**Kick-off memo: cordless robotic pool cleaner**

Owners of private pools without a socket near the water still vacuum the floor by hand. We want a battery robot that they drop in, leave alone and lift out clean. It cleans the floor only, not the walls. Plan for 50,000 a year.

**Cleaning**
- Pools of up to 50 m² and 2 m deep, with a tiled floor or a vinyl liner that must not be scratched.
- It finds its own way, leaves each wall by itself and changes its heading between passes.
- 110 minutes on one charge; recharged within 5 hours.
- It picks up sand and leaves, keeps everything over 0.2 mm, and holds at least 2 L of dirt.

**Handling**
- No larger than 400 × 380 × 250 mm over everything, and no more than 4 kg dry.
- One adult hand lifts it out while it is still full of water. It then drains within 30 seconds without losing its dirt.
- The owner empties and rinses it without tools. Nothing that has to be opened for this needs more than 20 N of finger force.

**Safety and environment**
- IP68 at 2 m, in chlorinated water, with summers spent in the sun.
- No more than 15 V anywhere in the robot, charging included.
- With the robot closed, no opening wider than 5 mm may lead to a moving pump part.
- It must not run out of the water.

Choice of processes and suppliers is open. Please come back with the layout, the load cases behind it, and an honest list of what is met, what is missed and what we still have to test.

**Design reasoning**

**What the brief loads**

- Lifted out, the robot weighs 3.6 kg and carries about 7 L of water: 10.6 kg × 9.81 = 104 N. I use 110 N. With 2 L of wet sand, about 2 kg heavier than the water it replaces, it would be 124 N, and the sums below rise by an eighth.
- At 2 m the water presses with 1,000 × 9.81 × 2 = 20 kPa.
- Under water the robot must sink, but only just, so that little thrust moves it.

**Moving and turning**

1. **The pump's jet drives it.** Driven wheels are the alternative. At the 4 kg limit the robot would weigh about 9 N under water, and friction of 0.3 would give 2.7 N of grip. That is enough on paper, but it adds a geared motor and more wet shaft seals. The pump already throws water out: 65 L/min through the 690 mm² left open by the outlet's bars leaves at 1.6 m/s, and 1.08 kg/s × 1.6 m/s gives 1.7 N. I expect about 16 m/min from it, to be tested.

2. **Two opposed pumps, one running at a time.** One pump with a swinging vane would save a 175 g motor, but a jammed vane would leave the robot at the wall. With two pumps the controller reverses it by time, with no moving part in the jet except a flap. The price is a second motor and shaft seal.

3. **A flap shuts the idle outlet.** Otherwise the running pump would draw water in there instead of through the floor. The flap is of PVC, which sinks, and falls shut while both pumps pause for 2 s.

4. **The end wheels steer.** All four wheels run free. The front fork swings from 0 to 2° and the rear one from 2 to 4°. The jet pushes high up, at 154 mm, and loads the leading wheel more, so that wheel sets the path. One way the robot runs straight; the other way it follows an arc of 145 / tan 2° = 4.15 m radius. A fork turned half round is locked instead, which gives the owner other patterns.

**Pump and energy**

5. **Direct drive.** A 12 V brushed motor of the 545 size turns a three-bladed propeller of 34.6 mm. At 12 V, on a straight line from 5,200 rpm unloaded to 0.16 N m at stall, it gives 0.034 N m at 4,100 rpm, under its 0.04 N m rating. At 12.6 V, fully charged, it would be about 0.037 N m; if more than 0.04 N m is measured, the blades need less pitch. The motor's own bushes carry the shaft. That the propeller and seal settle at this point is to be tested.

6. **Six 18650 cells, three in series and two in parallel.** At a mean of 30 W, 110 minutes take 55 Wh. With cells of 3.0 Ah the pack holds 11.1 V × 6.0 Ah = 66.6 Wh. Cells of 2.6 Ah cost somewhat less, but their 57.7 Wh last 115 minutes when new and fall short once 5% is lost. One string of three would last 67 minutes; four in series would charge to 16.8 V and break the 15 V limit.

**Keeping water out, and the robot down**

7. **One sealed pod hangs from the cover.** It holds motors, pack, board and ballast. Motors in the lower half would need a wet connector or a lead across the joint that the owner opens. An O-ring of 115 × 2.5 mm is squeezed 22% under eight screws. The pod is of PC-ABS, 3.4 mm thick, and 2.8 mm round the motors.

8. **Fourteen steel plates of 49 g sit at the bottom of the pod.** The pod displaces about 1.3 L. The 0.69 kg of steel leaves about 5 N under water; without it the robot would float. The weight lies low and the air high, which helps it land on its wheels.

**Dirt in, dirt kept**

9. **Two suction slots of 90 × 15 mm, one on each side of the centre line.** Together they sweep 186 mm. At 60 L/min the water enters at about 0.4 m/s. Silicone flaps close them when the pump stops. Soft TPE teeth end 3 mm above the floor and fold over anything higher.

10. **A flat 180 µm mesh across the tray.** A bag has to be turned inside out to rinse it; here the dirt lies in an open bowl. The PP frame rests on the tray's inner wall, and an apron 4 mm deep covers the joint. A clogged mesh may lift the frame by up to 1 mm, and sand would pass there. So a soft TPE lip hangs from the whole rim, touches the inside of that wall 2.5 mm down, and slides up it with the frame.

11. **Two screened drains** stand 4.6 mm above the tray's inner floor, clear of the first 0.15 L or so of settled sand. Suction shuts their flaps; the weight of the water opens them.

**Lifting and opening**

12. **Cover, tray and handle are of ASA**, for sun and chlorine. The handle has four 3.5 mm screws, each with 9.6 mm in its boss: 27.5 N / (π × 2.8 × 9.6) = 0.3 MPa.

13. **Four acetal latches hold cover and tray together.** If a tilted lift puts 55 N on one hook, its root sees 55 × 4.4 / (40 × 2.3² / 6) = 7 MPa. The hook's slope turns this load into a pull that shuts the latch. The latch's plate ends just above the middle of its pin, so that the open latch swings through 169° and hangs down beside the tray, where nobody can lean on it. A plate that reached 3 mm below would stop at 105°, standing out, on an edge less than 5 mm from the pin, and leaning on it could overload the tray's lugs.

**How it is made**

- Housings, latches, wheels, forks, caps and guards: injection moulded. At 50,000 a year the tools pay for ribs, bosses and snap fits in one shot. The shapes carry draft, and slides form the outlets.
- Filter frame, its lip and scraper blades: moulded onto mesh, frame and bar.
- Drain flaps, switch boot and socket plug: pressed silicone.
- Inlet flaps, mesh, foam: die-cut.
- Ballast: blanked and zinc plated. Latch pins: cut from 316 wire and knurled. Water electrodes: headed from the same.
- Bought: motors, shaft seals, pack, switch, charging socket, lamp, O-rings, screws, potting resin.

**Leads**

All leads stay inside the pod and plug into one board. Those to the motors have a loop that lets the pod's lid lift 60 mm while they are plugged in. Lamp and electrodes are potted in one well.

**Assembly and service**

1. Seals, motors and propellers go onto the end caps, and these into the pod's lid; then the guards.
2. The socket goes into the base from below; switch, lamp, ballast, cradle, pack and board from above.
3. Plug in the leads, close the pod, test it with air, stick on the collar gasket.
4. Fit handle and outlet flaps to the cover; screw the pod in from below.
5. Fit drains, valves, scrapers and wheels to the tray, and pin on the latches, open; lay in the filter, set the cover on, and shut the latches.

The owner opens four latches, lifts off the cover with the pod, and rinses filter and tray. To reach a propeller, the pod is first unscrewed from the cover; two more screws then free the guard, and the pod stays sealed.

**Check against the brief**

- 50 m², finding its way, leaving walls, changing headings: to be tested. 0.186 m × 16 m/min × 110 min covers 327 m², over six times the floor, less what pauses and waits at the walls cost.
- Sand and leaves: to be tested.
- Liner unscratched: to be tested; only rounded wheel treads touch it on a flat floor.
- 110 minutes: to be tested. A new pack gives 66.6 / 30 = 133 minutes, and 110 until 17% is lost.
- Recharge in 5 hours: to be tested; 6.0 Ah at 2 A takes 3 hours plus the taper.
- 0.2 mm: to be tested at the rim. The mesh holds 180 µm; the lip has to stay on the wall all round when a clogged mesh lifts the frame.
- 2 L of dirt: to be tested. The room under the mesh is about 2.5 L by estimate, but the inlet flaps must still open with 2 L in it, or their seats must rise.
- Size: met, 360 × 340 × 225 mm of the 400 × 380 × 250 mm allowed.
- Mass: met, 3.6 kg against 4 kg.
- One-hand lift when full: to be tested. The handle's opening is 28 mm high, which suits a bare hand only.
- Draining in 30 s: missed with 2 L of sand, which would bury the drains; they need tall screened sides, which aren't in the model yet. With little dirt I expect 15 s, to be tested.
- Emptying without tools: met, four latches open by hand.
- Opening force of 20 N: to be tested; I expect 15 N at a latch, and under 10 N at the filter, whose lip rubs on the wall.
- Sun and chlorine: to be tested, above all on the acetal latches.
- IP68 at 2 m: to be tested. The switch latches at 5 N. Its boot sits in a hole of only 15 mm, where the water pushes with up to 0.02 × π × 7.5² = 3.5 N; a boot 19.2 mm wide inside would take 5.8 N, and its stiffness would have to supply the margin. The switch's bezel holds the boot down round the hole, so that water creeping under it adds no push. Whether a finger still works the switch easily has to be tried.
- 15 V: met, 12.6 V at full charge.
- 5 mm openings: met, under 4 mm between the outlet's bars; behind the suction slots the mesh bars the way.
- Not running dry: to be tested; two electrodes sense the water.

Other trade-offs: the socket is underneath, so the robot charges lying on its side. A hanging latch that is pressed hard against the tray still bears on an edge less than 5 mm from its pin. A cracked lug could later drop the full tray on someone's foot, so this hazard stays open: the stress in the lugs has to be worked out, and they are to be tested with a hand that grips the tray there. If they fail, they must be thicker than 3.5 mm.

design.py (build123d, millimetres) builds the pieces and their assembly, and ends with product, the parts list, where each made piece names the folder of its shop programs. Its other words: bodies: what moves as one, the first standing still; joins: how the copies of a body hold; joints: a tree, each at 0 in the pose drawn; after: joints that move first; holds_by: the pair that keeps a setting, or hand, or load; stops: copies that meet at the end of a range; followers: pushed along until they touch; rolls: how it runs on the floor; cables: drawn only; order: each copy with the way it comes from, and how far; show: about six seconds of the product at work; comes_out: pulls right out; along: threaded on before the wire is fixed; in_place: wound, tied or threaded where it sits; limbs: a latch, tab or flap that bends as part of its piece; yearly: how many are made in a year; spec: the ratings, loads, sizes and flows of such a product; drives: what moves each axis. Part 1 of 3:

FILE: design.py
"""Cordless pool floor cleaner: two opposed propeller pumps in a sealed pod draw water through a mesh and drive it by their jets."""

import functools
import math

from build123d import *

# x runs along the handle, the front outlet faces -y, the pool's floor is z = 0.

# General
WALL, HANDLE_WALL = 3.4, 2.8  # cover and tray; handle
HALF_WIDTH = 170
STRETCH = 10  # every oval of the body is this much longer, each way, than it is wide
SEAM_Z = 76  # cover on tray
PILOT = {2.9: 2.3, 3.5: 2.8}  # cored holes for thread-forming screws
PASS = {2.9: 3.4, 3.5: 4}  # their clearance holes

# Tray
FLOOR_Z = 13
BOWL = [(135, FLOOR_Z), (143, 24), (151, 38), (157, 52), (160.5, 66)]  # half width, height
SKIRT_Z = BOWL[-1][1]
LEDGE_Z = 69  # floor of the rim, and top of the stems' sleeves
FILTER_Z, SEAT_HALF, SEAT_T = SEAM_Z, 147.3, 2.3  # the inner wall, on which the filter lies
RIM_T = 2.5
COLLAR_R = 60  # opening for the pod
ARCH_Z, ARCH_TOP, ARCH_FOOT, ARCH_R = 55, 30, 46, 6  # wheel arch: height, half widths, corner
WELL_BACK, WELL_R = 33, 80  # behind the stem
NOTCH_HALF, NOTCH_BACK, NOTCH_R = 26, 29, 14  # the filter's notch round each stem
GUIDE_X, GUIDE_W, GUIDE_L = 9, 2.4, 3  # two posts in each notch
INLET_X, INLET_Y, INLET_L, INLET_W, INLET_Z = 48, 87, 90, 15, 24  # suction slots: together they sweep 186, and reach out past the leading scraper
STRIP_Y, STRIP_PITCH, STRIP_T, VALVE_T, STRIP_COLLAR, VALVE_HOLE = 73, 38, 2.5, 1, 5.8, 6
VALVE_SQUEEZED = 0.8 * VALVE_T
SCRAPER_X, SCRAPER_Y, SCRAPER_L, SCRAPER_TEETH = 21, 109, 112, 24
TOOTH_Z, TOOTH_ROOT, TOOTH_T = 3, 8.2, 0.7  # sand, leaves and a wrinkle of the liner pass under the teeth, which fold over what is higher
PRONG_X, PRONG_Z, BAR_T, BAR_H = 42, 28, 3, 3.6
DRAIN_X, DRAIN_Y, DRAIN_L, NIB_Y, NIB_PITCH, NIB_D = -76, -62, 44, 16, 36, 3
DRAIN_ROWS, DRAIN_W, DRAIN_Z = (-12, -4, 4), 6, 21  # the drains stand clear of the settled sand, and empty it in about 15 s

# Latches; across is x and outward is y, from the rim
LATCH_AT, LATCH_TURN = (144, 93), 60
LATCH_W, LATCH_GAP, LUG_T, LUG_DRILL = 56, 0.5, 3.5, 3.1
LUG_X = LATCH_W / 2 + LATCH_GAP + LUG_T / 2
PIVOT_Y, PIVOT_Z, KNUCKLE_R, LATCH_PIN_D, LATCH_PIN_L = -5.3, 62.5, 3.2, 3, 72
KNURL_D, KNURL_L = 3.18, 7.3  # under the crests of the knurl that holds the pin in one lug
LATCH_FACE, LATCH_T = [(-2.2, 59.2), (-0.2, 68), (0.3, 76), (-1.3, 85), (-7, 93)], 2.7
LATCH_BEVEL = 1
KNUCKLE_W, LATCH_FOOT, LATCH_OPEN, LATCH_BACK, LATCH_DRAW = 6, 63.8, 169, -8, 28  # the plate ends above the pin's middle, so that the open latch hangs down
RECESS_Z, LEDGE_Y = 79, -2.75  # the shut latch lies against the edge of this ledge
BEAD, HOOK_W, HOOK_SLOPE, HOOK_TIP = (-8.3, 80.8), 40, 27, 2.8  # the tip springs 0.6 to pass the bead, with about 15 N at the finger

# Wheels
STEM_X = 135  # the end stems stand STRETCH further out
WHEEL_R, DRUM_R, END_TREAD, SIDE_TREAD = 25, 16, 5, 8
AXLE_D, NECK_D, FORK_HALF, LEG_T, LEG_R = 6, 5, 13.5, 3.2, 11.5
STEM_D, GROOVE_D, CLIP_R, CLIP_T, PLAY = 10, 7, 9, 2, 0.3
FORK_PLATE, CLIP_Z = 2 * WHEEL_R + 1.2, LEDGE_Z + PLAY
FORK_NECK = CLIP_Z + CLIP_T + PLAY
PEG_Y, PEG_D, PEG_H = 17, 4.4, 4
STEER, SKEW = 2, 2  # an end fork's swing in its slot; the angle at which a leading wheel runs an arc of 4 m
SLOT_FROM, LOCK_AT = (0, SKEW), (SKEW, 0)  # front and rear: where the slot begins, and where a fork that is turned half round is held

# Cover: a quarter of each line that runs round it, from the nose to the side, as (x, y, z)
BAND_HALF, BAND_Z = 167.5, 86
RIM_ANGLES = (0, 11.5, 23, 38, 55, 73, 90)
OUTER_RIDGE = [(0, 176.8, 87.5), (32.7, 173, 87.7), (61, 155, 96), (87, 123, 107), (116, 82, 113), (138, 40, 116), (144, 0, 115)]
INNER_RIDGE = [(0, 175.8, 89.7), (31.7, 171.7, 90), (55, 153, 98), (80, 119, 110), (103, 77, 121), (118, 38, 126), (123, 0, 126)]
NOSE = [(0, 159, 112), (27, 155, 111), (47, 137, 110), (76, 104, 117), (98, 67, 123), (112, 33, 127), (116, 0, 127.5)]
SHELF = [(0, 129, 124), (28, 125, 123), (44, 117, 121), (72, 90, 123), (93, 58, 126), (106, 28, 129), (110, 0, 129.5)]
TURRET = [
    [(0, 119, 135), (33, 114, 135), (45, 105, 135), (65, 76, 135), (82, 49, 136), (94, 24, 137), (98, 0, 137)],
    [(0, 109, 150), (38, 102, 150), (52, 86, 150), (66, 63, 150), (77, 41, 150), (84, 20, 150), (86, 0, 150)],
    [(0, 97, 168), (41.5, 89, 168), (61, 64, 168), (69, 47, 168), (75, 32, 168), (79.5, 16, 168), (81, 0, 168)],
    [(0, 83, 190), (44, 74, 190), (64, 41, 190), (68, 31, 190), (73, 21, 190), (76, 10, 190), (77, 0, 190)],
]
# The ridges meet in sharp creases
DOME_SWELL = (0, 0, 0.5, 2.5, 3.5, 2.5, 2)  # rise of the dome between band and outer ridge
SCOOP_SWELL = (0, 0, -0.3, -0.8, -2, -2.6, -2.8)  # and of the hollow between the ridges
CROWN_Z, CROWN_R, SADDLE_R, CROWN_BEVEL = 184, 720, 1100, 2  # the turret's top, along y and along x
SEAT = [(42, 186), (56, 181.5), (66, 168)]  # shoulder for the handle
VENT, BLINDS, BLIND_STUDS = (-11.5, 11.5), ((-25, -13.5), (13.5, 25)), (15.5, 18, 20.5, 23)  # the open slot and the two blind ones, from x to x
VENT_Y, VENT_R, VENT_W, BLIND_Z = 162, 130, 2, 107
HANDLE_POST, HANDLE_POST_Z = (67.5, 10), 194
HANGER, HANGER_Z, HANGER_CUP = (46, 54), 166, 2.5  # bosses for the pod
HOLD_ANGLES, HOLD_PLAY = (19, 38, 57, 74), 0.1  # ribs over the filter's rim, from each end

# Handle: seam (x, z), underside (x, z), height of the arch over the seam, depth of the facet, half widths at seam, crease and rim
HANDLE = [
    (0, 220.5, 0, 212, 4.8, 3, 15, 14.8, 14.4),
    (15, 220.3, 14, 213.2, 4.8, 3, 15, 14.8, 14.4),
    (30, 219.6, 28, 211.2, 4.8, 3, 15.3, 15.1, 14.7),
    (46, 217.5, 41, 211, 5.2, 3, 16.3, 16.1, 15.7),
    (59, 212.5, 50, 207, 6.8, 3, 19, 18.8, 18.4),
    (66.5, 203, 55, 200.5, 8.6, 3.5, 25, 24.8, 24.4),
    (68.6, 193.5, 54.5, 194.5, 9.4, 4.5, 31.5, 31.8, 31.6),
    (69, 189.2, 53.1, 191.6, 9.7, 6.3, 34.1, 36, 36.9),
    (69.4, 185, 51, 189, 10, 9, 36.5, 41, 44),
    (69.7, 181, 48.5, 187.1, 10.2, 12.6, 38.5, 46.8, 52.6),
    (70, 177, 45.5, 185.3, 10.5, 16.5, 40.5, 53, 62),
    (70.4, 171.5, 41.5, 183, 11, 20.4, 43.2, 58.9, 71.4),
    (70.8, 165.5, 37, 180.5, 11.8, 24, 46, 64, 80),
]
PEG_X, GRIP_PEG_D, GRIP_PEG_Z = 30, 4, 215

# Outlet flaps
FLAP_FACE_Y, FLAP_LEAN, FLAP_R, FLAP_T = 92, 32.5, 128, 2.4  # face at the hinge's height; lean from upright
FLAP_TOP, FLAP_FOOT, FLAP_Z, FLAP_BOW, FLAP_CORNER, FLAP_GAP = 40, 34, 141, 2.5, 7, 0.6
HINGE_Y, HINGE_Z, EAR_X, EAR_R, RELIEF_X, HEEL, FLAP_OPEN = 75, 176.5, 36, 2.8, 26, 7, 70
HEEL_TIP = 89 - FLAP_OPEN  # degrees under the horizontal, so that the open flap's heel lies flat on an upright wall
STUB_D, STUB_L, STUB_CONE = 3, 3, 1
BULKHEAD_Y, BULKHEAD_R = 86, 108  # the wall behind each flap
OUTLET_D, SPOUT_T = 35, 2.2
GRILLE_BARS, GRILLE_PITCH, GRILLE_T, GRILLE_PROUD = 6, 5.5, 1.6, 3.5  # slots under 4 keep a child's finger out

# Filter
MESH_T, MESH_HOLE, FRAME_T, FRAME_Z = 0.3, 130, 3, 82.5
APRON_T, APRON_H, APRON_PLAY, APRON_LEAD = 1.5, 4, 0.5, 0.4  # the frame's apron hangs round the inner wall, and its mouth is wider by the lead
RIM_DIP, RIM_DIP_W, RIM_DIP_H = 27, 24, 2.5  # degrees from each end, width, depth
LIP, LIP_T = ((2.9, -4), (2, -2.5), (2.6, 0)), 0.8  # the frame's soft lip: inset and height of its outer face; thickness
HUB_W, HUB_L, HUB_R, SPOKE_W, SPOKE_ANGLE = 150, 136, 30, 9, 50

# Pod
POD_Z, POD_R, POD_T, POD_SEAM, POD_TOP = 15, 57, 3.4, 93.5, 130
FLANGE_R, FLANGE_T, BOLT_R, BOLT_BOSS, LUG_W = 63.5, 5.5, 66.5, 12, 9
BOLT_ANGLES = [turn + angle for turn in (0, 180) for angle in (20, 60, 120, 160)]  # uneven, so that the lid fits only fore and aft
GASKET_D, GASKET_T, GASKET_SQUEEZED = (116.6, 125), 3, 2
GASKET_Z = POD_SEAM - FLANGE_T - GASKET_SQUEEZED
POD_RING, CAP_RING, SCREW_RING, SOCKET_RING = (115, 2.5), (39, 1.5), (3, 1), (12, 1)  # O-rings of 50 Shore A: bore, cord
GLAND = 0.78  # depth of each groove, in cords
PUMP_Z, MOTOR_Y, TUNNEL_Y, TUNNEL_R, TUNNEL_T = 154, 55, 46, 21.6, 2.8
CAP_R, CAP_T, CAP_EAR, GUARD_T = 22.7, 2.8, (22, 15), 3
SEAL_D, SEAL_L, SEAL_AT = 10, 4, 5
IMPELLER_AT, IMPELLER_L, IMPELLER_R = 12, 10, 17.3
BLADES, BLADE_TURN, BLADE_SPAN, BLADE_PITCH, BLADE_T = 3, 60, 88, 30, 1.7
PUMP_RPM = 4100  # moves about 65 L/min, 60 of them through the mesh, and pushes with 1.7 N
SHROUD_AT, SHROUD_R, THROAT, BARS = 14.5, 18, 24, 10
GUARD_RING, SHROUD_OUT = (SHROUD_R + 2.8, CAP_T + GUARD_T), (SHROUD_R + 1.8, SHROUD_AT)  # the bars run through these two edges
SWITCH_Z, HOLDER_X, HOLDER_T, BOOT_R, BOOT_T, BOOT_HOLE = 25, 14, 3.2, 15.4, 1.5, 15  # at 2 m the water pushes through this hole with 3.5 N
SOCKET_X, SOCKET_Z, WELL_D, WELL_T = -39.5, 24, 17, 3
LAMP_X, LAMP_Z = 33, 24
ELECTRODE, ELECTRODE_D, ELECTRODE_L, ELECTRODE_HEAD, ELECTRODE_HEAD_H, ELECTRODE_BOSS = (41, 8), 3, 15, 5.5, 1.5, 9
ELECTRODE_GROOVES, ELECTRODE_NECK = ((3, 4.2), (6, 7.2)), 2.6  # the plastic shrinks into them
POT_X, POT_W, POT_L, POT_CORNER, POT_T, POT_Z = 37, 21, 28, 6, 1.8, 27  # the well in which lamp and electrodes are potted
BALLAST_POST, BALLAST_HOLE, BALLAST_T, BALLAST_COUNT, BALLAST_R, BALLAST_Y = (23, 35.5), 7.8, 3, 7, 51.5, 20  # leaves about 5 N of weight under water
STACK_Z = POD_Z + POD_T + BALLAST_COUNT * BALLAST_T
DECK_Z, DECK_T, PAD_X, PAD_T, PAD_SQUEEZED = 65, 2.5, 29, 3, 2
PAD = (10, 32, 2)  # width, length, corner
PACK_L, PACK_W, PACK_H = 68, 56, 38
PACK_Z = DECK_Z + PAD_SQUEEZED
BOARD_W, BOARD_L, BOARD_T, BOARD_Z, BOARD_CORNER, BOARD_POST, BOARD_HOLE = 50, 84, 1.6, 110, 4, (9, 37), 3.2
VH, XH = 3.96, 2.5  # pitches of the JST plugs
PLUGS = {"battery": (6, 27), "switch": (-14, 27), "front motor": (-12, 0), "rear motor": (7, 0), "charger": (-20.5, 9), "sensors": (20.3, -30)}  # pin 1

# Bought units
MOTOR_D, MOTOR_L, MOTOR_BOSS, MOTOR_BOSS_H, MOTOR_SCREW, MOTOR_TAB, MOTOR_TURN = 35.8, 50, 13, 4.5, 12.5, 11.8, 45
SHAFT_D, SHAFT_L, SHAFT_FLAT = 3.175, 27, 1.1
BARREL_D, BUTTON_D, BUTTON_TRAVEL, SWITCH_L, SWITCH_TAB, PANEL_T = 19, 14.5, 2.5, 30, 4.75, 2
SOCKET_L, SOCKET_FLANGE, SOCKET_TAG = 14, 16, 4

BASE = (Align.CENTER, Align.CENTER, Align.MIN)
TOP = (Align.CENTER, Align.CENTER, Align.MAX)
FLIP = Rot(180, 0, 0)
ENDS = [Rot(0, 0, 0), Rot(0, 0, 180)]
END_STEMS = [turn * Pos(0, -STEM_X - STRETCH) for turn in ENDS]  # -y of each points outward
SIDE_STEMS = [turn * Pos(STEM_X, 0) * Rot(0, 0, 90) for turn in ENDS]
FORKS = [at * Rot(0, 0, angle) for at, angle in zip(END_STEMS + SIDE_STEMS, (*SLOT_FROM, 90, 90))]  # the axles lie along x of each
AXLES = [at * Pos(0, 0, WHEEL_R) * Rot(0, 90, 0) for at in FORKS]
LATCHES = [Pos(i * LATCH_AT[0], j * LATCH_AT[1]) * Rot(0, 0, 90 - j * 90 - i * j * LATCH_TURN) for i, j in ((1, -1), (-1, -1), (-1, 1), (1, 1))]
PUMPS = [turn * Pos(0, -MOTOR_Y, PUMP_Z) * Rot(90, 0, 0) for turn in ENDS]  # z of each points outward, from the motor's face


def tan(degrees):
    return math.tan(math.radians(degrees))


def polar(radius, degrees):
    return radius * math.cos(math.radians(degrees)), radius * math.sin(math.radians(degrees))


def four(x, y):
    return [(x, -y), (-x, -y), (-x, y), (x, y)]


def post(radius, root, tip, draft=1.0):
    """A round boss or core pin along z, with that radius at its root, drafted toward its tip."""
    length = abs(tip - root)
    return Solid.make_cone(radius, radius - length * tan(draft), length, Plane((0, 0, root), z_dir=(0, 0, tip - root)))


def slab(width, length, root, tip, corner=0.0, draft=1.0):
    """A rib, pad or pocket along z, with those sizes at its root, drafted toward its tip."""
    less = abs(tip - root) * tan(draft)
    with BuildPart() as block:
        for z, inset in ((root, 0), (tip, less)):
            with BuildSketch(Plane.XY.offset(z)):
                RectangleRounded(width - 2 * inset, length - 2 * inset, corner - inset) if corner else Rectangle(width - 2 * inset, length - 2 * inset)
        loft(ruled=True)
    return block.part


def turned(profile):
    """A body of revolution about z through points (radius, z) or (radius, z, corner radius)."""
    with BuildPart() as body:
        with BuildSketch(Plane.XZ) as section:
            Polygon(*[point[:2] for point in profile], align=None)
            for x, y, corner in (point for point in profile if len(point) == 3):
                fillet(section.vertices().sort_by_distance((x, y, 0))[0], corner)
        revolve(axis=Axis.Z)
    return body.part


def bore(diameter, start, end):
    return Solid.make_cylinder(diameter / 2, abs(end - start), Plane((0, 0, start), z_dir=(0, 0, end - start)))


def pilot(screw, mouth, end):
    """The cored hole for a thread-forming screw."""
    return post(PILOT[screw] / 2 + 0.05, mouth, end, 0.55)


def passage(screw, mouth, end):
    """Its clearance hole."""
    return post(PASS[screw] / 2 + 0.04, mouth, end)


def oval(rows):
    """An oval body through rows of (half width, height)."""
    return Solid.make_loft([Wire(Edge.make_ellipse(half + STRETCH, half, Plane((0, 0, z), x_dir=(0, 1, 0), z_dir=(0, 0, 1)))) for half, z in rows])


def across(points, plane, half):
    """A prism of that outline, reaching half to each side of its plane."""
    with BuildPart() as prism:
        with BuildSketch(plane):
            Polygon(*points, align=None)
        extrude(amount=half, both=True)
    return prism.part


def copies(shape, places):
    return [(place if isinstance(place, Location) else Pos(*place)) * shape for place in places]


# Cover, handle and outlet flaps


def ring(quarter, corners=(), inset=0.0):
    """A line round the cover from its quarter, with corners at those of its points; inset moves it in and down."""
    quarter = [(x * (1 - inset / math.hypot(x, y)), y * (1 - inset / math.hypot(x, y)), z - inset) for x, y, z in quarter]
    side = [Vector(x, -y, z) for x, y, z in quarter] + [Vector(x, y, z) for x, y, z in quarter[-2::-1]]
    points = side + [Vector(-p.X, p.Y, p.Z) for p in side[-2:0:-1]]
    at = lambda k: points[k % 24]

    def heading(k, way):
        before, after = at(k) - at(k - 1), at(k + 1) - at(k)
        if min(k % 12, -k % 12) in corners:
            first, second = at(k + way) - at(k), at(k + 2 * way) - at(k + way)
            alone = min((k + way) % 12, -(k + way) % 12) in corners
            return (first if alone else first.normalized() * (2 * first.length + second.length) - second.normalized() * first.length).normalized() * way * first.length
        return (before.normalized() * after.length + after.normalized() * before.length).normalized() * 2 / (1 / before.length + 1 / after.length)

    cuts = (-1, 1, 2, 10, 11, 13, 14, 22, 23)
    spans = [(range(a, b + 1), [heading(a, 1), *[heading(k, 1) for k in range(a + 1, b)], heading(b, -1)]) for a, b in zip(cuts, cuts[1:])]
    return Wire([Edge.make_spline([at(k) for k in span], headings, parameters=[k - span[0] for k in span], scale=False) for span, headings in spans])


def rim_line(half, z):
    return [(half * math.sin(math.radians(a)), (half + STRETCH) * math.cos(math.radians(a)), z) for a in RIM_ANGLES]


def between(lower, upper, swell):
    return [((a[0] + b[0]) / 2, (a[1] + b[1]) / 2, (a[2] + b[2]) / 2 + rise) for a, b, rise in zip(lower, upper, swell)]


def cover_form(wall):
    """Band, dome, scoop, nose and turret, each lofted from crease to crease."""
    inset, band = 0.8 * wall, rim_line(BAND_HALF, BAND_Z)
    foot = ring(rim_line(HALF_WIDTH - 0.5 - 1.35 * wall, SEAM_Z - 3 * wall))
    band_top, outer, inner, shelf = ring(band, (), inset), ring(OUTER_RIDGE, (), inset), ring(INNER_RIDGE, (), inset), ring(SHELF, (1,), inset)
    turret = [ring(quarter, (1, 2), inset) for quarter in TURRET]
    tiers = [
        [foot, band_top],
        [band_top, ring(between(band, OUTER_RIDGE, DOME_SWELL), (), inset), outer],
        [outer, ring(between(OUTER_RIDGE, INNER_RIDGE, SCOOP_SWELL), (), inset), inner],
        [inner, ring(NOSE, (), inset), shelf],
        [shelf, *turret],
    ]
    return Solid(Shell([Face(foot), *[face for tier in tiers for face in Shell.make_loft(tier).faces()], Face(turret[-1])])).fix()


def above_crown(wall):
    """All that lies over the turret's saddle-shaped top."""
    top, edge = CROWN_Z - wall, 100**2 / (2 * SADDLE_R)
    with BuildPart() as air:
        with BuildSketch(Plane.XZ):
            with BuildLine():
                ThreePointArc((-100, top + edge), (0, top), (100, top + edge))
                Polyline((100, top + edge), (100, top + 40), (-100, top + 40), (-100, top + edge))
            make_face()
        hub = Axis((0, 0, CROWN_Z - CROWN_R), (1, 0, 0))
        revolve(axis=hub, revolution_arc=20)
    return air.part.rotate(hub, -10)


def shoulder(wall=0.0):
    """The seat for one foot of the handle."""
    (x0, z0), (x1, z1), (x2, z2) = SEAT
    return across([(x0 - 0.3 * wall, z0 - wall), (x1 - 0.5 * wall, z1 - 0.9 * wall), (x2 - 0.5 * wall, z2 - wall), (110, z2 - wall), (110, 200), (x0 - 0.3 * wall, 200)], Plane.XZ, 90)


def flap_outline(more):
    """The flap as seen from the front, grown by more."""
    with BuildSketch(Plane.XZ) as outline:
        top, foot, low = FLAP_TOP + more, FLAP_FOOT + more, FLAP_Z + FLAP_GAP - more
        with BuildLine():
            ThreePointArc((-foot, low + FLAP_BOW), (0, low), (foot, low + FLAP_BOW))
            Polyline((foot, low + FLAP_BOW), (top, HINGE_Z), (top + 0.3, 190), (-top - 0.3, 190), (-top, HINGE_Z), (-foot, low + FLAP_BOW))
        make_face()
        fillet(outline.vertices().group_by(Axis.Y)[0], FLAP_CORNER + more)
    return outline.sketch


def bulkhead(wall):
    """All that lies behind the curved wall of the front outlet."""
    return Pos(0, BULKHEAD_R - BULKHEAD_Y) * post(BULKHEAD_R - wall + 50 * tan(1.5), HINGE_Z - 50, HINGE_Z + 20, 1.5)


def flap_tunnel(wall):
    """The flap's outline drawn out forward; its floor falls 1 degree, so that it drains."""
    return Solid.extrude(flap_outline(FLAP_GAP + wall).face().moved(Pos(0, -70, 45 * tan(1))), (0, -140, -140 * tan(1)))


def outlet():
    """The round opening in the wall behind the front flap, and the spout's passage; bars keep fingers from the impeller."""
    axis, start, end = Pos(0, 0, PUMP_Z) * Rot(90, 0, 0), BULKHEAD_Y - 8, 210
    with BuildPart() as grille:
        add(copies(slab(GRILLE_T + 0.2, OUTLET_D + 6, start - 2, BULKHEAD_Y + 6, 0, 0.6), [axis * Pos((k - (GRILLE_BARS - 1) / 2) * GRILLE_PITCH, 0) for k in range(GRILLE_BARS)]))
        add(bulkhead(-GRILLE_PROUD), mode=Mode.INTERSECT)
    with BuildPart() as opening:
        for y in (start, end):
            with BuildSketch(Plane.XZ.offset(y)):
                r = OUTLET_D / 2 + 0.3 + (y - start) * tan(0.6)
                with Locations((0, PUMP_Z - OUTLET_D / 2)):
                    SlotCenterToCenter(OUTLET_D, 2 * r, rotation=90)
        loft(ruled=True)
        add(bulkhead(0.3), mode=Mode.SUBTRACT)
        add(axis * post(OUTLET_D / 2 + 0.1, BULKHEAD_Y + 4, start, 0.6))
        add(flap_tunnel(0), mode=Mode.INTERSECT)
        add(grille.part, mode=Mode.SUBTRACT)
    return opening.part


def spout():
    """A hood round the front outlet, on whose mouth the shut flap seats."""
    with BuildPart() as hood:
        add(Pos(0, -BULKHEAD_Y - 12) * tunnel(OUTLET_D / 2 + 0.5 + SPOUT_T, 20, FLAP_Z - 0.7))
        add(Pos(0, -HINGE_Y, HINGE_Z) * flap_drum(FLAP_T), mode=Mode.INTERSECT)
        add(bulkhead(WALL / 2), mode=Mode.SUBTRACT)
    return hood.part


def baffle():
    """Carries the wall behind the front flap on down, past the guard's mouth."""
    return Pos(0, 2 - BULKHEAD_Y) * slab(26, 3.2, FLAP_Z - 0.7, PUMP_Z - SHROUD_OUT[0]) - bulkhead(WALL - 0.1)


def flap_pocket(wall):
    """The front flap's recess, with a well for each ear; a step in the well stops the heel."""
    near, far = EAR_X - PLAY - 1.3 * wall, FLAP_TOP + FLAP_GAP - 0.2 + 0.9 * wall
    front, back, deep, shallow = -11.5 - wall, HEEL + 0.5 + wall, HEEL + 0.6 + wall, EAR_R + 0.6 + wall
    step = across([(front - 1, -shallow), (shallow * tan(1) - wall, -shallow), ((deep + 1) * tan(1) - wall, -deep - 1), (front - 1, -deep - 1)], Plane.YZ, 20)
    well = Pos(0, (front + back) / 2) * slab(far - near + 0.4, back - front, 10, -deep) - step
    with BuildPart() as pocket:
        add(flap_tunnel(wall))
        Box(120, 2 * (SHELF[0][1] - 4), 400, mode=Mode.INTERSECT)
        add(bulkhead(wall), mode=Mode.SUBTRACT)
        add(copies(well, [(side * (near + far) / 2, -HINGE_Y, HINGE_Z) for side in (1, -1)]))
    return pocket.part


def latch_recess(wall):
    """The finger recess over one latch."""
    with BuildPart() as recess:
        for z, back, half in ((RECESS_Z - wall, -14, LATCH_W / 2 - 1), (116, -22.5, LATCH_W / 2 - 1.8)):
            with BuildSketch(Plane.XY.offset(z)) as plan:
                front = half + 0.22 * (20 - back)
                Polygon((-half - wall, back - wall), (half + wall, back - wall), (front + wall, 20), (-front - wall, 20), align=None)
                fillet(plan.vertices().group_by(Axis.Y)[0], 4 + wall)
        loft(ruled=True)
    return recess.part


def latch_gap(back, wall=0.0):
    """The room for one latch in the tray's rim, open downward."""
    return Pos(0, back + 19.7) * slab(LATCH_W + 2 * (LATCH_GAP + wall) + 0.4, 40 + 2 * wall, PIVOT_Z - 6, SEAM_Z + 2, 0, 0.7 - 1.4 * bool(wall))


@functools.cache
def cover_body(wall):
    """The cover as a solid; with a wall, the room inside it."""
    with BuildPart() as body:
        add(cover_form(wall))
        add(above_crown(wall), mode=Mode.SUBTRACT)
        if not wall:
            chamfer([edge for edge in body.edges() if (edge @ 0.5).Z > HINGE_Z and FLAP_TOP < abs((edge @ 0.5).X) < SEAT[1][0] + 5], CROWN_BEVEL)
        add(copies(shoulder(wall), ENDS), mode=Mode.SUBTRACT)
        add(copies(flap_pocket(wall), ENDS), mode=Mode.SUBTRACT)
        add(copies(latch_recess(wall), LATCHES), mode=Mode.SUBTRACT)
    return body.part


def handle_stations():
    """Each station's plane, with x from the seam out through the arch and y across, and its sizes."""
    rows = [(-r[0], r[1], -r[2], *r[3:]) for r in HANDLE[:0:-1]] + HANDLE
    for seam_x, seam_z, under_x, under_z, *sizes in rows:
        out = Vector(seam_x - under_x, 0, seam_z - under_z)
        yield Plane((seam_x, 0, seam_z), x_dir=out, z_dir=out.cross(Vector(0, 1, 0))), out.length, *sizes


def bow(start, half, rise, full):
    """A crown across the handle, from its ends at start to rise over them."""
    return Edge.make_spline([(start, half), (start + full * rise, 0.71 * half), (start + rise, 0), (start + full * rise, -0.71 * half), (start, -half)])


def sides(points):
    return [Edge.make_line((a[0], way * a[1]), (b[0], way * b[1])) for way in (1, -1) for a, b in zip(points, points[1:])]


def arch_section(height, half):
    full, land = 0.42 + 4.6 / half, 1.2
    return Wire([bow(land, half, height - land, full), *sides([(land, half), (0, half), (0, half - 3.4)]), bow(0, half - 3.4, height - HANDLE_WALL + 0.2, full)])


def over_section(height, half):
    full, wall = 0.42 + 4.6 / half, HANDLE_WALL / 2
    return Wire([bow(0.5, half - 1.7, height - wall - 0.5, full), *sides([(0.5, half - 1.7), (24, half)]), Edge.make_line((24, half), (24, -half))])


def grip_skin(depth, facet, seam, crease, rim, wall):
    """The grip's outline from seam to rim, and the crown of its underside, that much inside the skin."""
    flare = (rim - seam) / facet
    edge = [(-PLAY, seam - wall * (1 + max(flare, 0))), (-1.2, seam - wall * (1 + 0.7 * max(flare, 0))), (-0.6 - 0.42 * facet, crease - wall * (1 + 0.6 * max(flare, 0))), (-facet + 0.25 * wall, rim - wall * (1.1 + 0.8 * max(flare, 0)))]
    return edge, bow(edge[-1][0], edge[-1][1], wall - depth - edge[-1][0], 0.42 + 4 / rim)


def grip_section(*sizes):
    (edge, under), (inner_edge, inner_under) = grip_skin(*sizes, 0), grip_skin(*sizes, HANDLE_WALL)
    return Wire([under, *sides([inner_edge[3], inner_edge[0], *edge]), inner_under])


def arch_body():
    return Solid.make_loft([plane * arch_section(height, seam) for plane, _, height, _, seam, *_ in handle_stations()])


def over_handle():
    """All that lies over the middle of the arch's wall."""
    return Solid.make_loft([plane * over_section(height, seam) for plane, _, height, _, seam, *_ in handle_stations()])


def grip_body():
    return Solid.make_loft([plane * grip_section(depth, *sizes) for plane, depth, _, *sizes in handle_stations()])


def under_handle(lift=0.0):
    """The turret's shoulders, on which the handle's feet end."""
    right = [(x + 0.5 * lift, z + lift) for x, z in SEAT] + [(130, SEAT[-1][1] + lift), (130, 130)]
    return across(right[::-1] + [(-x, z) for x, z in right], Plane.XZ, 130)


def make_handle_arch():
    r, tip = GRIP_PEG_D / 2, GRIP_PEG_Z
    with BuildPart() as bosses:  # screw bosses, and pegs for the grip
        add(copies(post(3.9, 222, HANDLE_POST_Z, 0.7), four(*HANDLE_POST)))
        add(copies(turned([(0, tip), (r - 0.3, tip), (r, tip + 0.7), (r, 226), (0, 226)]), [(PEG_X, 0), (-PEG_X, 0)]))
        add(over_handle(), mode=Mode.SUBTRACT)
    with BuildPart() as arch:
        add(arch_body())
        add(under_handle(), mode=Mode.SUBTRACT)
        add(bosses.part)
        add(copies(pilot(3.5, HANDLE_POST_Z, HANDLE_POST_Z + 14), four(*HANDLE_POST)), mode=Mode.SUBTRACT)
    return arch.part


def make_handle_grip():
    seam_z = HANDLE[2][1]
    with BuildPart() as grip:
        add(grip_body())
        add(under_handle(), mode=Mode.SUBTRACT)
        add(copies(post(3.7, seam_z - 7, seam_z - 0.6), [(PEG_X, 0), (-PEG_X, 0)]))  # the arch's pegs stand in these sockets and hold it on the cover
        add(copies(bore(GRIP_PEG_D + PLAY, seam_z, GRIP_PEG_Z), [(PEG_X, 0), (-PEG_X, 0)]), mode=Mode.SUBTRACT)
    return grip.part


def flap_drum(inset):
    """The leaning cylinder of the flap's face, about the hinge."""
    lean = Pos(0, HINGE_Y - FLAP_FACE_Y) * Rot(-FLAP_LEAN, 0, 0)
    return lean * Solid.make_cylinder(FLAP_R - inset, 240, Plane((0, FLAP_R, -120), x_dir=(0, 1, 0), z_dir=(0, 0, 1)))


def make_outlet_flap():
    """Of PVC, which sinks: under water it weighs 30 mN, and falls shut while the pumps pause."""
    home, r, heel = Pos(0, HINGE_Y, -HINGE_Z), STUB_D / 2, polar(HEEL, -HEEL_TIP)  # the origin lies on the hinge
    stub = turned([(0, -1), (r, -1), (r, STUB_L - STUB_CONE), (r - STUB_CONE, STUB_L), (0, STUB_L)])  # its cone spreads the ears, going in and under an overload
    with BuildPart() as flap:
        add(flap_drum(0))
        add(flap_drum(FLAP_T), mode=Mode.SUBTRACT)
        with BuildSketch(Plane.YZ.offset(EAR_X), Plane.YZ.offset(-EAR_X - FLAP_T)):  # ears, each with a heel that ends the swing
            Polygon((-5, -EAR_R), (0, -EAR_R), polar(EAR_R, -55), polar(EAR_R, -HEEL_TIP), heel, (heel[0] + 0.1, 0), (heel[0], 1.2), (1.5, EAR_R), (-5, EAR_R), align=None)
        extrude(amount=FLAP_T)
        add(copies(slab(FLAP_T + 0.25, 10, 6, -EAR_R, 0, 0.7), [(side * (EAR_X + FLAP_T / 2), -8.6) for side in (1, -1)]))
        add(flap_drum(0), mode=Mode.INTERSECT)
        add(home * Solid.extrude(flap_outline(0).face().moved(Pos(0, -60)), (0, -70, 0)), mode=Mode.INTERSECT)
        add(home * above_crown(0.2), mode=Mode.SUBTRACT)
        add(copies(stub, [turn * Pos(EAR_X, 0) * Rot(0, -90, 0) for turn in ENDS]))
    return flap.part


def stub_seats():
    """For each stub of the flaps, a channel open upward and a window open downward; the roof of the window holds the stub's tip."""
    r, lip = (STUB_D + PLAY) / 2, EAR_X - STUB_L + STUB_CONE
    edge = lambda z: (lip + (r - z) * tan(3), z)
    behind = across([(lip - 5, -14), edge(-14), edge(8), (lip - 5, 8)], Plane.XZ, 5)
    with BuildPart() as channel:
        with BuildSketch(Plane.YZ.offset(lip - 1)):
            with Locations((0, PLAY / 2)):
                Circle(r)
                Polygon((-r, 0), (r, 0), (r + 0.15, 7), (-r - 0.15, 7), align=None)
        extrude(amount=STUB_L)
        add(behind, mode=Mode.SUBTRACT)
    window = Pos(lip - 1, 0) * slab(6, 2 * r + 0.7, -13, r) & behind
    both = lambda shape: [turn * Pos(0, -HINGE_Y, HINGE_Z) * side for turn in ENDS for side in (shape, shape.mirror(Plane.YZ))]
    return both(channel.part), both(window)


def ear_reliefs():
    """The crown's edge sweeps back toward each ear."""
    with BuildPart() as relief:
        for z, back in ((HINGE_Z + 0.9, 0), (CROWN_Z, 0.4)):
            with BuildSketch(Plane.XY.offset(z)):
                Polygon((RELIEF_X - 4, back - BULKHEAD_Y + 1), (EAR_X + 1, back - BULKHEAD_Y + 1), (EAR_X + 1, back - HINGE_Y - 2), align=None)
        loft(ruled=True)
    return copies(relief.part, ENDS) + copies(relief.part.mirror(Plane.YZ), ENDS)


def nose_slot(start, end):
    """One of the three slots in the nose, from x to x."""
    slanted = lambda x, back: (x + math.copysign(0.7, x) * back, x**2 / (2 * VENT_R) - VENT_Y + back)
    with BuildPart() as slot:
        with BuildSketch(Plane.XY.offset(100)):
            Polygon(slanted(start, -2), slanted(end, -2), slanted(end, 2), slanted(start, 2), align=None)
            with Locations((0, VENT_R - VENT_Y)):
                Circle(VENT_R + VENT_W / 2, mode=Mode.INTERSECT)
                Circle(VENT_R - VENT_W / 2, mode=Mode.SUBTRACT)
        extrude(amount=20)
    return slot.part


def vents():
    """Air and water pass the middle slot as it sinks and drains; the outer two are blind, with a row of studs."""
    with BuildPart() as slots:
        add([nose_slot(*ends) for ends in BLINDS])
        Box(100, 400, 2 * BLIND_Z, mode=Mode.SUBTRACT)
        add(copies(post(0.8, BLIND_Z - 0.2, BLIND_Z + 0.5, 25), [(side * x, VENT_R - VENT_Y - math.sqrt((VENT_R + 0.5)**2 - x**2)) for x in BLIND_STUDS for side in (1, -1)]), mode=Mode.SUBTRACT)
        add(nose_slot(*VENT))
    return slots.part


def gate_places():
    return [(side * HANDLE_POST[0], 0) for side in (1, -1)]


def make_cover():
    with BuildPart() as inside:  # bosses for the pod, and ribs that hold the filter down
        add(copies(post(4.2, 190, HANGER_Z), four(*HANGER)))
        add(copies(slab(2.3, 40, 116, FRAME_Z + HOLD_PLAY, 0, 0.6), [at * Pos(0, -14) for angle in HOLD_ANGLES for at in seat_places(angle)]))
        add(cover_body(WALL / 2), mode=Mode.INTERSECT)
    with BuildPart() as lip:  # enters the tray's rim
        add(oval([(HALF_WIDTH - RIM_T - 0.7, SEAM_Z - 3), (HALF_WIDTH - RIM_T - 0.3, SEAM_Z)]))
        add(copies(slab(LATCH_W + 2 * (LATCH_GAP + LUG_T) + 1, 50, SEAM_Z - 5, SEAM_Z + 1), LATCHES), mode=Mode.SUBTRACT)
    bead = across([(BEAD[0] - 3, RECESS_Z - 0.3), (LEDGE_Y + 1, RECESS_Z - 0.3), (LEDGE_Y + 1, RECESS_Z + 0.3), BEAD], Plane.YZ, HOOK_W / 2 + 2)
    with BuildPart() as cover:
        add(cover_body(0))
        add(lip.part)
        add(copies(post(6.1, SEAT[-1][1] - 1, HANDLE_POST_Z), four(*HANDLE_POST)))  # posts inside the handle's feet
        add(copies(slab(WALL + 0.2, 2 * HANDLE_POST[1], SEAT[-1][1] - 1, HANDLE_POST_Z, 0, 0.6), gate_places()))  # a web between each two of them takes a gate
        add(cover_body(WALL), mode=Mode.SUBTRACT)
        add(inside.part)
        add(copies(spout(), ENDS) + copies(baffle(), ENDS))
        add(copies(bead, LATCHES))
        add(copies(Pos(0, LEDGE_Y + 9.8) * slab(LATCH_W + 2 * LATCH_GAP + 0.4, 20, 90, SEAM_Z - 1), LATCHES), mode=Mode.SUBTRACT)
        add(copies(post(4, 150, HANDLE_POST_Z - WALL, 0.6), four(*HANDLE_POST)), mode=Mode.SUBTRACT)
        add(copies(passage(3.5, HANDLE_POST_Z - WALL, HANDLE_POST_Z), four(*HANDLE_POST)), mode=Mode.SUBTRACT)
        add(copies(pilot(3.5, HANGER_Z, HANGER_Z + 13.5), four(*HANGER)), mode=Mode.SUBTRACT)
        add(copies(outlet(), ENDS), mode=Mode.SUBTRACT)
        for hollows in (*stub_seats(), ear_reliefs()):
            add(hollows, mode=Mode.SUBTRACT)
        add(vents(), mode=Mode.SUBTRACT)
    return cover.part


# Tray, latches and wheels


def wheel_well(wall):
    """The arch for one wheel, about its stem; it opens toward -y."""
    flare = (ARCH_FOOT - ARCH_TOP) / (ARCH_Z - FLOOR_Z)
    with BuildPart() as well:
        with BuildSketch(Plane.XZ) as arch:
            top, foot = ARCH_TOP + wall * (1.07 - flare), ARCH_FOOT + 1.07 * wall + 3 * flare
            Polygon((-foot, FLOOR_Z - 3), (foot, FLOOR_Z - 3), (top, ARCH_Z + wall), (-top, ARCH_Z + wall), align=None)
            fillet(arch.vertices().group_by(Axis.Y)[-1], ARCH_R + wall)
        extrude(amount=60, both=True)
        add(Pos(0, WELL_BACK - WELL_R) * post(WELL_R + wall, FLOOR_Z - 4, ARCH_Z + 8, 2), mode=Mode.INTERSECT)
    return well.part


@functools.cache
def tray_room(wall):
    """The room inside the bowl, between the four wheel wells."""
    with BuildPart() as room:
        add(oval([(half - wall * (1.2 - 0.045 * k), z) for k, (half, z) in enumerate(BOWL)] + [(BOWL[-1][0] - wall + 1.2, SKIRT_Z + 14)]))
        split(bisect_by=Plane.XY.offset(FLOOR_Z + wall))
        add(copies(wheel_well(wall), END_STEMS + SIDE_STEMS), mode=Mode.SUBTRACT)
    return room.part


def prong_places():
    return [turn * Pos(SCRAPER_X + side * (PRONG_X - 1.7), -SCRAPER_Y) for turn in ENDS for side in (1, -1)]


def strip_places():
    return [turn * Pos(INLET_X + k * STRIP_PITCH, -STRIP_Y) for turn in ENDS for k in (-1, 0, 1)]


def drain_places():
    return [turn * Pos(DRAIN_X, DRAIN_Y + DRAIN_ROWS[1]) for turn in ENDS]


def drain_outline(margin):
    """Length and width of one drain's three slots, with that margin round them."""
    return DRAIN_L + 2 * margin, DRAIN_ROWS[-1] - DRAIN_ROWS[0] + DRAIN_W + 2 * margin


def guide_places():
    return [at * Pos(side * GUIDE_X, NOTCH_BACK - GUIDE_L / 2 - 0.1) for at in END_STEMS + SIDE_STEMS for side in (1, -1)]


def peg_pockets():
    """Place and width of each blind pocket for a fork's peg: the two slots, the two that hold an end fork turned half round, and those of the side forks."""
    slots = [(at * Rot(0, 0, start + STEER / 2), PEG_D + PEG_Y * math.radians(STEER)) for at, start in zip(END_STEMS, SLOT_FROM)]
    return slots + [(at, PEG_D + 0.1) for at in [stem * Rot(0, 0, 180 + angle) for stem, angle in zip(END_STEMS, LOCK_AT)] + FORKS[2:]]


def rim_trough(wall):
    """The room inside the rim, which steps in behind each latch."""
    with BuildPart() as trough:
        add(oval([(HALF_WIDTH - wall - 0.2, SKIRT_Z + (LEDGE_Z - SKIRT_Z) * wall / RIM_T), (HALF_WIDTH - wall + 0.1, SEAM_Z + 4)]))
        add(copies(Pos(0, 0, 3) * latch_gap(LATCH_BACK, wall), LATCHES), mode=Mode.SUBTRACT)
    return trough.part


def tray_moulding():
    floor, roof, stems = FLOOR_Z + WALL / 2, ARCH_Z + WALL / 2, END_STEMS + SIDE_STEMS
    inlets = [turn * Pos(INLET_X, -INLET_Y) for turn in ENDS]
    with BuildPart() as pads:  # a low panel beside each lug
        add(copies(slab(25, 60, SKIRT_Z + 1, SKIRT_Z - 11, 0, 3), [at * Pos(side * (LUG_X + 13), 0) for at in LATCHES for side in (1, -1)]))
        add(oval([(half + 0.8, z) for half, z in BOWL]), mode=Mode.INTERSECT)
    with BuildPart() as seat:  # the inner wall carries the filter, and bends in round each stem
        loft([filter_outline(-0.6, INLET_Z + 6), filter_outline(0, FILTER_Z)], ruled=True)
        loft([filter_outline(SEAT_T + 0.6, INLET_Z + 6), filter_outline(SEAT_T, FILTER_Z)], ruled=True, mode=Mode.SUBTRACT)
        add([at * Pos(0, PEG_Y - 3) * slab(width + 5.4, 17.6, roof - 0.5, ARCH_Z + PEG_H + 3.2) for at, width in peg_pockets()])  # hoods shut the pegs' pockets off from the suction
        add(tray_room(WALL / 2), mode=Mode.INTERSECT)
        add(copies(slab(GUIDE_W, GUIDE_L, roof, FILTER_Z + 4, 0, 0.6), guide_places()))  # posts lead it onto its seat
        add(copies(Pos(0, SEAT_T / 2) * slab(GUIDE_W, GUIDE_L, roof, FILTER_Z, 0, 0.6), guide_places()))  # under the seat they are one with the wall
    with BuildPart() as ribs:  # small ribs stiffen the rim
        add(copies(Pos(0, -172) * slab(1.6, 40, LEDGE_Z - 1, LEDGE_Z + 3.5), [Rot(0, 0, turn + side * angle) for turn in (0, 180) for side in (1, -1) for angle in (5, 14, 23, 32, 41, 76, 85)]))
        add(oval([(HALF_WIDTH - 1, SKIRT_Z), (HALF_WIDTH - 1, SEAM_Z)]), mode=Mode.INTERSECT)
        add(oval([(BOWL[-1][0], SKIRT_Z), (BOWL[-1][0] + 1, SEAM_Z)]), mode=Mode.SUBTRACT)
    with BuildPart() as tray:
        add(oval(BOWL))
        fillet(tray.edges().sort_by(Axis.Z)[0], 3)
        add(pads.part)
        add(oval([(HALF_WIDTH - 0.4, SKIRT_Z), (HALF_WIDTH, SEAM_Z)]))
        add(copies(Pos(0, -7.4) * slab(LUG_T + 0.6, 11.6, SEAM_Z - 0.5, PIVOT_Z - 4), [at * Pos(side * (LUG_X - 0.3), 0) for at in LATCHES for side in (1, -1)]))
        add(copies(wheel_well(0), stems), mode=Mode.SUBTRACT)
        add(copies(latch_gap(LATCH_BACK), LATCHES), mode=Mode.SUBTRACT)
        add(rim_trough(RIM_T), mode=Mode.SUBTRACT)
        add(tray_room(WALL), mode=Mode.SUBTRACT)
        add(seat.part)
        add(ribs.part)
        add(copies(post(STEM_D / 2 + 3, roof, LEDGE_Z), stems))  # sleeves for the stems
        add(post(COLLAR_R + WALL + 0.1, floor, FILTER_Z, 1.1))  # collar
        add(copies(slab(INLET_L + 5.2, INLET_W + 5.2, floor, INLET_Z, 5.6), inlets))  # valve seats and their bosses
        add(copies(post(3.4, floor, INLET_Z), strip_places()))
        add(copies(slab(2 * STRIP_PITCH, 2, floor, INLET_Z), strip_places()[1::3]))
        add(copies(slab(8, 7.8, floor, PRONG_Z, 2), prong_places()))  # sockets for the scrapers
        add(copies(slab(*drain_outline(3.2), floor, DRAIN_Z, 5.2), drain_places()))  # drains
        add(post(COLLAR_R, FLOOR_Z, FILTER_Z, 1.1), mode=Mode.SUBTRACT)
        add(copies(slab(INLET_L + 0.4, INLET_W + 0.4, FLOOR_Z, INLET_Z, 3.2), inlets), mode=Mode.SUBTRACT)
        add(copies(pilot(2.9, INLET_Z, FLOOR_Z + WALL), strip_places()), mode=Mode.SUBTRACT)
        add(copies(slab(3.9, BAR_T + 0.6, FLOOR_Z, PRONG_Z, 0, 0.6), prong_places()), mode=Mode.SUBTRACT)
        add(copies(post(STEM_D / 2 + 0.27, ARCH_Z, LEDGE_Z, 0.55), stems), mode=Mode.SUBTRACT)
        add([at * Pos(0, PEG_Y - 3) * slab(width + 0.1, 12, ARCH_Z, ARCH_Z + PEG_H + 0.6, 0, 0.8) for at, width in peg_pockets()], mode=Mode.SUBTRACT)
        add(copies(slab(DRAIN_L, DRAIN_W, FLOOR_Z, DRAIN_Z, DRAIN_W / 2 - 0.5), [turn * Pos(DRAIN_X, DRAIN_Y + y) for turn in ENDS for y in DRAIN_ROWS]), mode=Mode.SUBTRACT)
        add(copies(bore(NIB_D, FLOOR_Z, FLOOR_Z + WALL), [turn * Pos(DRAIN_X + side * NIB_PITCH / 2, DRAIN_Y + NIB_Y) for turn in ENDS for side in (1, -1)]), mode=Mode.SUBTRACT)
    return tray.part


def make_tray():
    with BuildPart() as tray:
        add(tray_moulding())
        add(copies(latch_bore(LUG_DRILL, -LUG_X - 3, LUG_X + 3), LATCHES), mode=Mode.SUBTRACT)
    return tray.part


def latch_bore(diameter, start, end):
    return Pos(0, PIVOT_Y, PIVOT_Z) * Rot(0, 90, 0) * bore(diameter, start, end)

def make_latch():
    (top_y, top_z), half = LATCH_FACE[-1], LATCH_W / 2
    tip = (BEAD[0] - HOOK_TIP, BEAD[1] - HOOK_TIP * tan(HOOK_SLOPE))
    root = (-2, BEAD[1] + (-2 - BEAD[0]) * tan(HOOK_SLOPE))
    with BuildPart() as latch:
        with BuildSketch(Plane.YZ.offset(-half)):
            with BuildLine():
                face = Spline(*LATCH_FACE)
                back = Spline(*[(y - LATCH_T, z) for y, z in LATCH_FACE[:-1]], (top_y - 0.75 * LATCH_T, top_z - 0.6 * LATCH_T))
                Line(face @ 0, back @ 0)
                Line(face @ 1, back @ 1)
            make_face()
        extrude(amount=LATCH_W)
        add(across([(-half, LATCH_FOOT), (half, LATCH_FOOT), (half, top_z - 8), (half - 9, top_z + 1), (9 - half, top_z + 1), (-half, top_z - 8)], Plane.XZ, 20), mode=Mode.INTERSECT)
        skin = latch.faces().filter_by(GeomType.PLANE, reverse=True).sort_by(Axis.Y)[-1]
        chamfer(skin.edges().sort_by(Axis.Z)[1:], LATCH_BEVEL)
        add(across([tip, root, (root[0] - 0.6, root[1] + 2.4), (tip[0] - 0.7, tip[1] + 1.6)], Plane.YZ, HOOK_W / 2))  # the hook clicks over the cover's bead, and load draws it shut
        with BuildSketch(Plane.YZ.offset(half - KNUCKLE_W), Plane.YZ.offset(-half)):  # knuckles, each with a gusset
            with Locations((PIVOT_Y, PIVOT_Z)):
                Circle(KNUCKLE_R)
                Polygon((0, 0), (3.5, 0), (3.5, 6.3), polar(KNUCKLE_R, 125), align=None)
        extrude(amount=KNUCKLE_W)
        add([Pos(0, PIVOT_Y, PIVOT_Z) * Rot(0, 90, 0) * post(LATCH_PIN_D / 2 + 0.17, side * half, side * (half - KNUCKLE_W), 0.55) for side in (1, -1)], mode=Mode.SUBTRACT)
        with BuildSketch(Plane((0, *LATCH_FACE[1]), x_dir=(1, 0, 0), z_dir=(0, 1, -0.14))):  # an arrow shows which way it opens
            Polygon((-7, -2), (7, -2), (0, 3), align=None)
        extrude(amount=0.6, dir=(0, *polar(1, LATCH_DRAW)), both=True, mode=Mode.SUBTRACT)
    return latch.part


def make_latch_pin():
    """Along z, with the knurl at its upper end."""
    r, land, top = LATCH_PIN_D / 2, KNURL_D / 2, LATCH_PIN_L
    return turned([(0, 0), (r - 0.3, 0), (r, 0.4), (r, top - KNURL_L - 0.3), (land, top - KNURL_L), (land, top - 0.2), (land - 0.2, top), (0, top)])


def fork_hollow(start):
    """The gap between the legs, and the core of the stem."""
    wide = 2 * (FORK_HALF - 0.25 + (FORK_PLATE - start) * tan(0.55))
    return slab(wide, wide + 13, start, FORK_PLATE, 0, 0.55) + post(2.7, FORK_PLATE, FORK_NECK + 1.6, 3.2)


def make_fork():
    plate, neck = FORK_PLATE, FORK_NECK
    with BuildPart() as fork:
        with BuildSketch(Plane.YZ):
            with Locations((0, WHEEL_R)):
                Circle(LEG_R)
            Polygon((-LEG_R, WHEEL_R), (LEG_R, WHEEL_R), (LEG_R + 1, plate + 1), (-LEG_R - 1, plate + 1), align=None)
        extrude(amount=FORK_HALF + LEG_T - 0.3, both=True)
        add(Pos(0, 2.5, plate) * Solid.make_cylinder(PEG_Y + 2.5, 4) & across([(-FORK_HALF - LEG_T + 0.3, plate), (FORK_HALF + LEG_T - 0.3, plate), (FORK_HALF + LEG_T - 0.3, plate + 2.7), (0, plate + 3), (-FORK_HALF - LEG_T + 0.3, plate + 2.7)], Plane.XZ, 25))
        add(across([(-FORK_HALF - LEG_T + 0.4, WHEEL_R + 8), (FORK_HALF + LEG_T - 0.4, WHEEL_R + 8), (FORK_HALF + LEG_T + 1, plate + 1), (-FORK_HALF - LEG_T - 1, plate + 1)], Plane.XZ, 0.8))  # a rib on each leg
        add(turned([(0, plate + 1), (7, plate + 1), (7, ARCH_Z), (STEM_D / 2, ARCH_Z), (STEM_D / 2, CLIP_Z - 0.1), (GROOVE_D / 2, CLIP_Z), (GROOVE_D / 2, neck), (STEM_D / 2 - 0.2, neck), (STEM_D / 2 - 0.2, neck + 1.4), (2.4, neck + 4), (0, neck + 4)]))
        add(Pos(0, PEG_Y) * turned([(0, plate + 1), (PEG_D / 2, plate + 1), (PEG_D / 2, ARCH_Z + PEG_H - 0.6), (PEG_D / 2 - 0.6, ARCH_Z + PEG_H), (0, ARCH_Z + PEG_H)]))
        add(fork_hollow(0), mode=Mode.SUBTRACT)
        add(copies(bore(AXLE_D + 0.2, -30, 0) + bore(NECK_D + 0.2, 0, 30), [Pos(0, 0, WHEEL_R) * Rot(0, 90, 0)]), mode=Mode.SUBTRACT)
    return fork.part


def make_wheel(tread):
    """About z, with the tread at the bottom."""
    side, hub, edge = 0.8 - FORK_HALF, FORK_HALF - 0.35, 0.43 * tread
    web, rim = side + tread / 2, WHEEL_R - 2.6 - tread / 5
    return turned([
        (AXLE_D / 2 + 0.18, -hub), (5.6, -hub), (5.7, web - 1.3), (rim - 0.3, web - 1.3), (rim, side), (WHEEL_R - 0.1, side, edge), (WHEEL_R, web), (WHEEL_R - 0.1, side + tread, edge),
        (rim, side + tread), (rim - 0.3, web + 1.3), (DRUM_R + 0.2, web + 1.3), (DRUM_R - 0.2, hub - 0.6, 0.6), (DRUM_R - 2.1, hub - 0.6), (DRUM_R - 2.5, web + 1.3), (5.9, web + 1.3), (5.5, hub), (AXLE_D / 2 + 0.42, hub),
    ])


def make_end_wheel():
    return make_wheel(END_TREAD)


def make_side_wheel():
    return make_wheel(SIDE_TREAD)


def make_axle_pin():
    """Along z, head down; the split tip springs out behind the fork's far leg."""
    leg, r, neck = FORK_HALF + LEG_T - 0.3, AXLE_D / 2, NECK_D / 2
    with BuildPart() as pin:
        add(turned([(0, -leg), (r, -leg), (r, FORK_HALF - 1.2), (neck, FORK_HALF - 0.3), (neck, leg + 0.4), (r, leg + 0.4), (r, leg + 1.3), (neck - 0.4, leg + 5), (0, leg + 5)]))
        with Locations((0, r + 1.8, leg + 2.5), (0, -r - 1.8, leg + 2.5)):
            Box(AXLE_D + 1, AXLE_D, 2 * LEG_T + 5, mode=Mode.SUBTRACT)  # flats let the shut barb through the leg
        add(turned([(0, -leg - 3), (3.5, -leg - 2.7, 8), (6.5, -leg - 1.2), (6.5, -leg), (0, -leg)]))
        with BuildSketch(Plane.XZ):
            with Locations((0, leg + 3)):
                SlotOverall(24, 2.1, rotation=90)
            with Locations((0, -6)):
                SlotOverall(21, 1.8, rotation=90)  # cores the shank out
        extrude(amount=r + 1, both=True, mode=Mode.SUBTRACT)
    return pin.part


def make_stem_clip():
    with BuildPart() as clip:
        with BuildSketch():
            Circle(CLIP_R)
            Circle(GROOVE_D / 2 - 0.03, mode=Mode.SUBTRACT)  # clicks onto the groove
            with Locations((-4, 0)):
                SlotOverall(20, GROOVE_D - 0.8, mode=Mode.SUBTRACT)
            Polygon((-1, 0), (-10, 6), (-10, -6), align=None, mode=Mode.SUBTRACT)
        extrude(amount=CLIP_T)
    return clip.part


# Valves and scrapers


def make_inlet_flap():
    """The clamped edge lies along x through the origin."""
    reach = INLET_Y - STRIP_Y + INLET_W / 2 + 3
    with BuildPart() as flap:
        with BuildSketch():
            with Locations((0, (6 - reach) / 2)):
                RectangleRounded(INLET_L + 7, reach + 6, 4)
            with GridLocations(STRIP_PITCH, 0, 3, 1):
                Circle(VALVE_HOLE / 2, mode=Mode.SUBTRACT)
        extrude(amount=VALVE_T)
    return flap.part


def make_inlet_strip():
    """Its collars pass through the flap and seat on the tray."""
    screws = [(k * STRIP_PITCH, 0) for k in (-1, 0, 1)]
    with BuildPart() as strip:
        with BuildSketch():
            RectangleRounded(INLET_L + 4, 9, 3)
        extrude(amount=STRIP_T)
        add(copies(bore(STRIP_COLLAR, 0, -VALVE_SQUEEZED), screws))
        add(copies(bore(PASS[2.9], -VALVE_SQUEEZED, STRIP_T), screws), mode=Mode.SUBTRACT)
    return strip.part


def make_drain_flap():
    """Hangs under the floor by two nibs: suction shuts it, the weight of the water opens it."""
    nib = turned([(0, 0), (NIB_D / 2, 0), (NIB_D / 2, WALL), (NIB_D / 2 + 0.5, WALL), (NIB_D / 2 + 0.5, WALL + 0.5), (0.8, WALL + 4), (0, WALL + 4)])
    with BuildPart() as flap:
        with BuildSketch():
            with Locations((0, 1)):
                RectangleRounded(DRAIN_L + 8, 40, 5)
        extrude(amount=-VALVE_T)
        add(copies(nib, [(-NIB_PITCH / 2, NIB_Y), (NIB_PITCH / 2, NIB_Y)]))
    return flap.part


def make_drain_screen():
    """The filter's mesh, over a drain: the dirt stays in as the water leaves."""
    with BuildPart() as screen:
        with BuildSketch():
            RectangleRounded(*drain_outline(3), 5)
        extrude(amount=MESH_T)
    return screen.part


def make_scraper_bar():
    with BuildPart() as bar:
        with BuildSketch(Plane.XZ):
            with Locations((0, FLOOR_Z - BAR_H / 2)):
                Rectangle(SCRAPER_L - 3, BAR_H)
            Polygon((PRONG_X - 2.6, FLOOR_Z - 1), (PRONG_X, FLOOR_Z - 1), (PRONG_X, PRONG_Z + PLAY), (PRONG_X + 0.8, PRONG_Z + PLAY), (PRONG_X + 0.8, PRONG_Z + 0.9), (PRONG_X - 0.8, PRONG_Z + 4), (PRONG_X - 2.2, PRONG_Z + 4), align=None)
            mirror(about=Plane.YZ)
            with Locations((0, FLOOR_Z - BAR_H / 2 - 0.1)):
                with GridLocations(18, 0, 6, 1):
                    Circle(0.65, mode=Mode.SUBTRACT)  # the blade is keyed through these
        extrude(amount=BAR_T / 2, both=True)
    return bar.part


def make_scraper_blade():
    side = [(TOOTH_T / 2, TOOTH_Z), (TOOTH_T / 2 + 0.1, TOOTH_ROOT - 0.2), (2.7, TOOTH_ROOT + 0.4), (2.7, FLOOR_Z - 0.8)]
    with BuildPart() as blade:
        add(across(side + [(-y, z) for y, z in side[::-1]], Plane.YZ, SCRAPER_L / 2))
        with GridLocations(SCRAPER_L / SCRAPER_TEETH, 0, SCRAPER_TEETH - 1, 1):
            Box(1, 8, TOOTH_ROOT, align=BASE, mode=Mode.SUBTRACT)
        add(make_scraper_bar(), mode=Mode.SUBTRACT)
    return blade.part


# Filter


def filter_outline(inset, z):
    """The oval of the filter's seat at that height, with a bay round each stem, and that much inside the seat's outer edge."""
    half = SEAT_HALF - inset
    with BuildSketch() as outline:
        Ellipse(half, half + STRETCH)
        with Locations(*[at * Pos(0, NOTCH_BACK - 50) for at in END_STEMS + SIDE_STEMS]):
            RectangleRounded(2 * (NOTCH_HALF + inset), 100 + 2 * inset, NOTCH_R + inset, mode=Mode.SUBTRACT)
        fillet([v for v in outline.vertices() if math.hypot(v.X / half, v.Y / (half + STRETCH)) > 0.999], 12 - inset)
    return Pos(0, 0, z) * outline.face()


def seat_places(angle):
    """The four points of the seat's edge that lie at that angle from the ends; -y of each points outward."""
    along, aside = polar(1, angle)
    reach = 1 / math.hypot(aside / SEAT_HALF, along / (SEAT_HALF + STRETCH))
    return [turn * Rot(0, 0, side * angle) * Pos(0, -reach) for turn in ENDS for side in (1, -1)]


def make_filter_mesh():
    """Woven polyester, 180 micron openings."""
    with BuildPart() as mesh:
        extrude(filter_outline(1.2, 0), MESH_T)
        Cylinder(MESH_HOLE / 2, 2, mode=Mode.SUBTRACT)
    return mesh.part
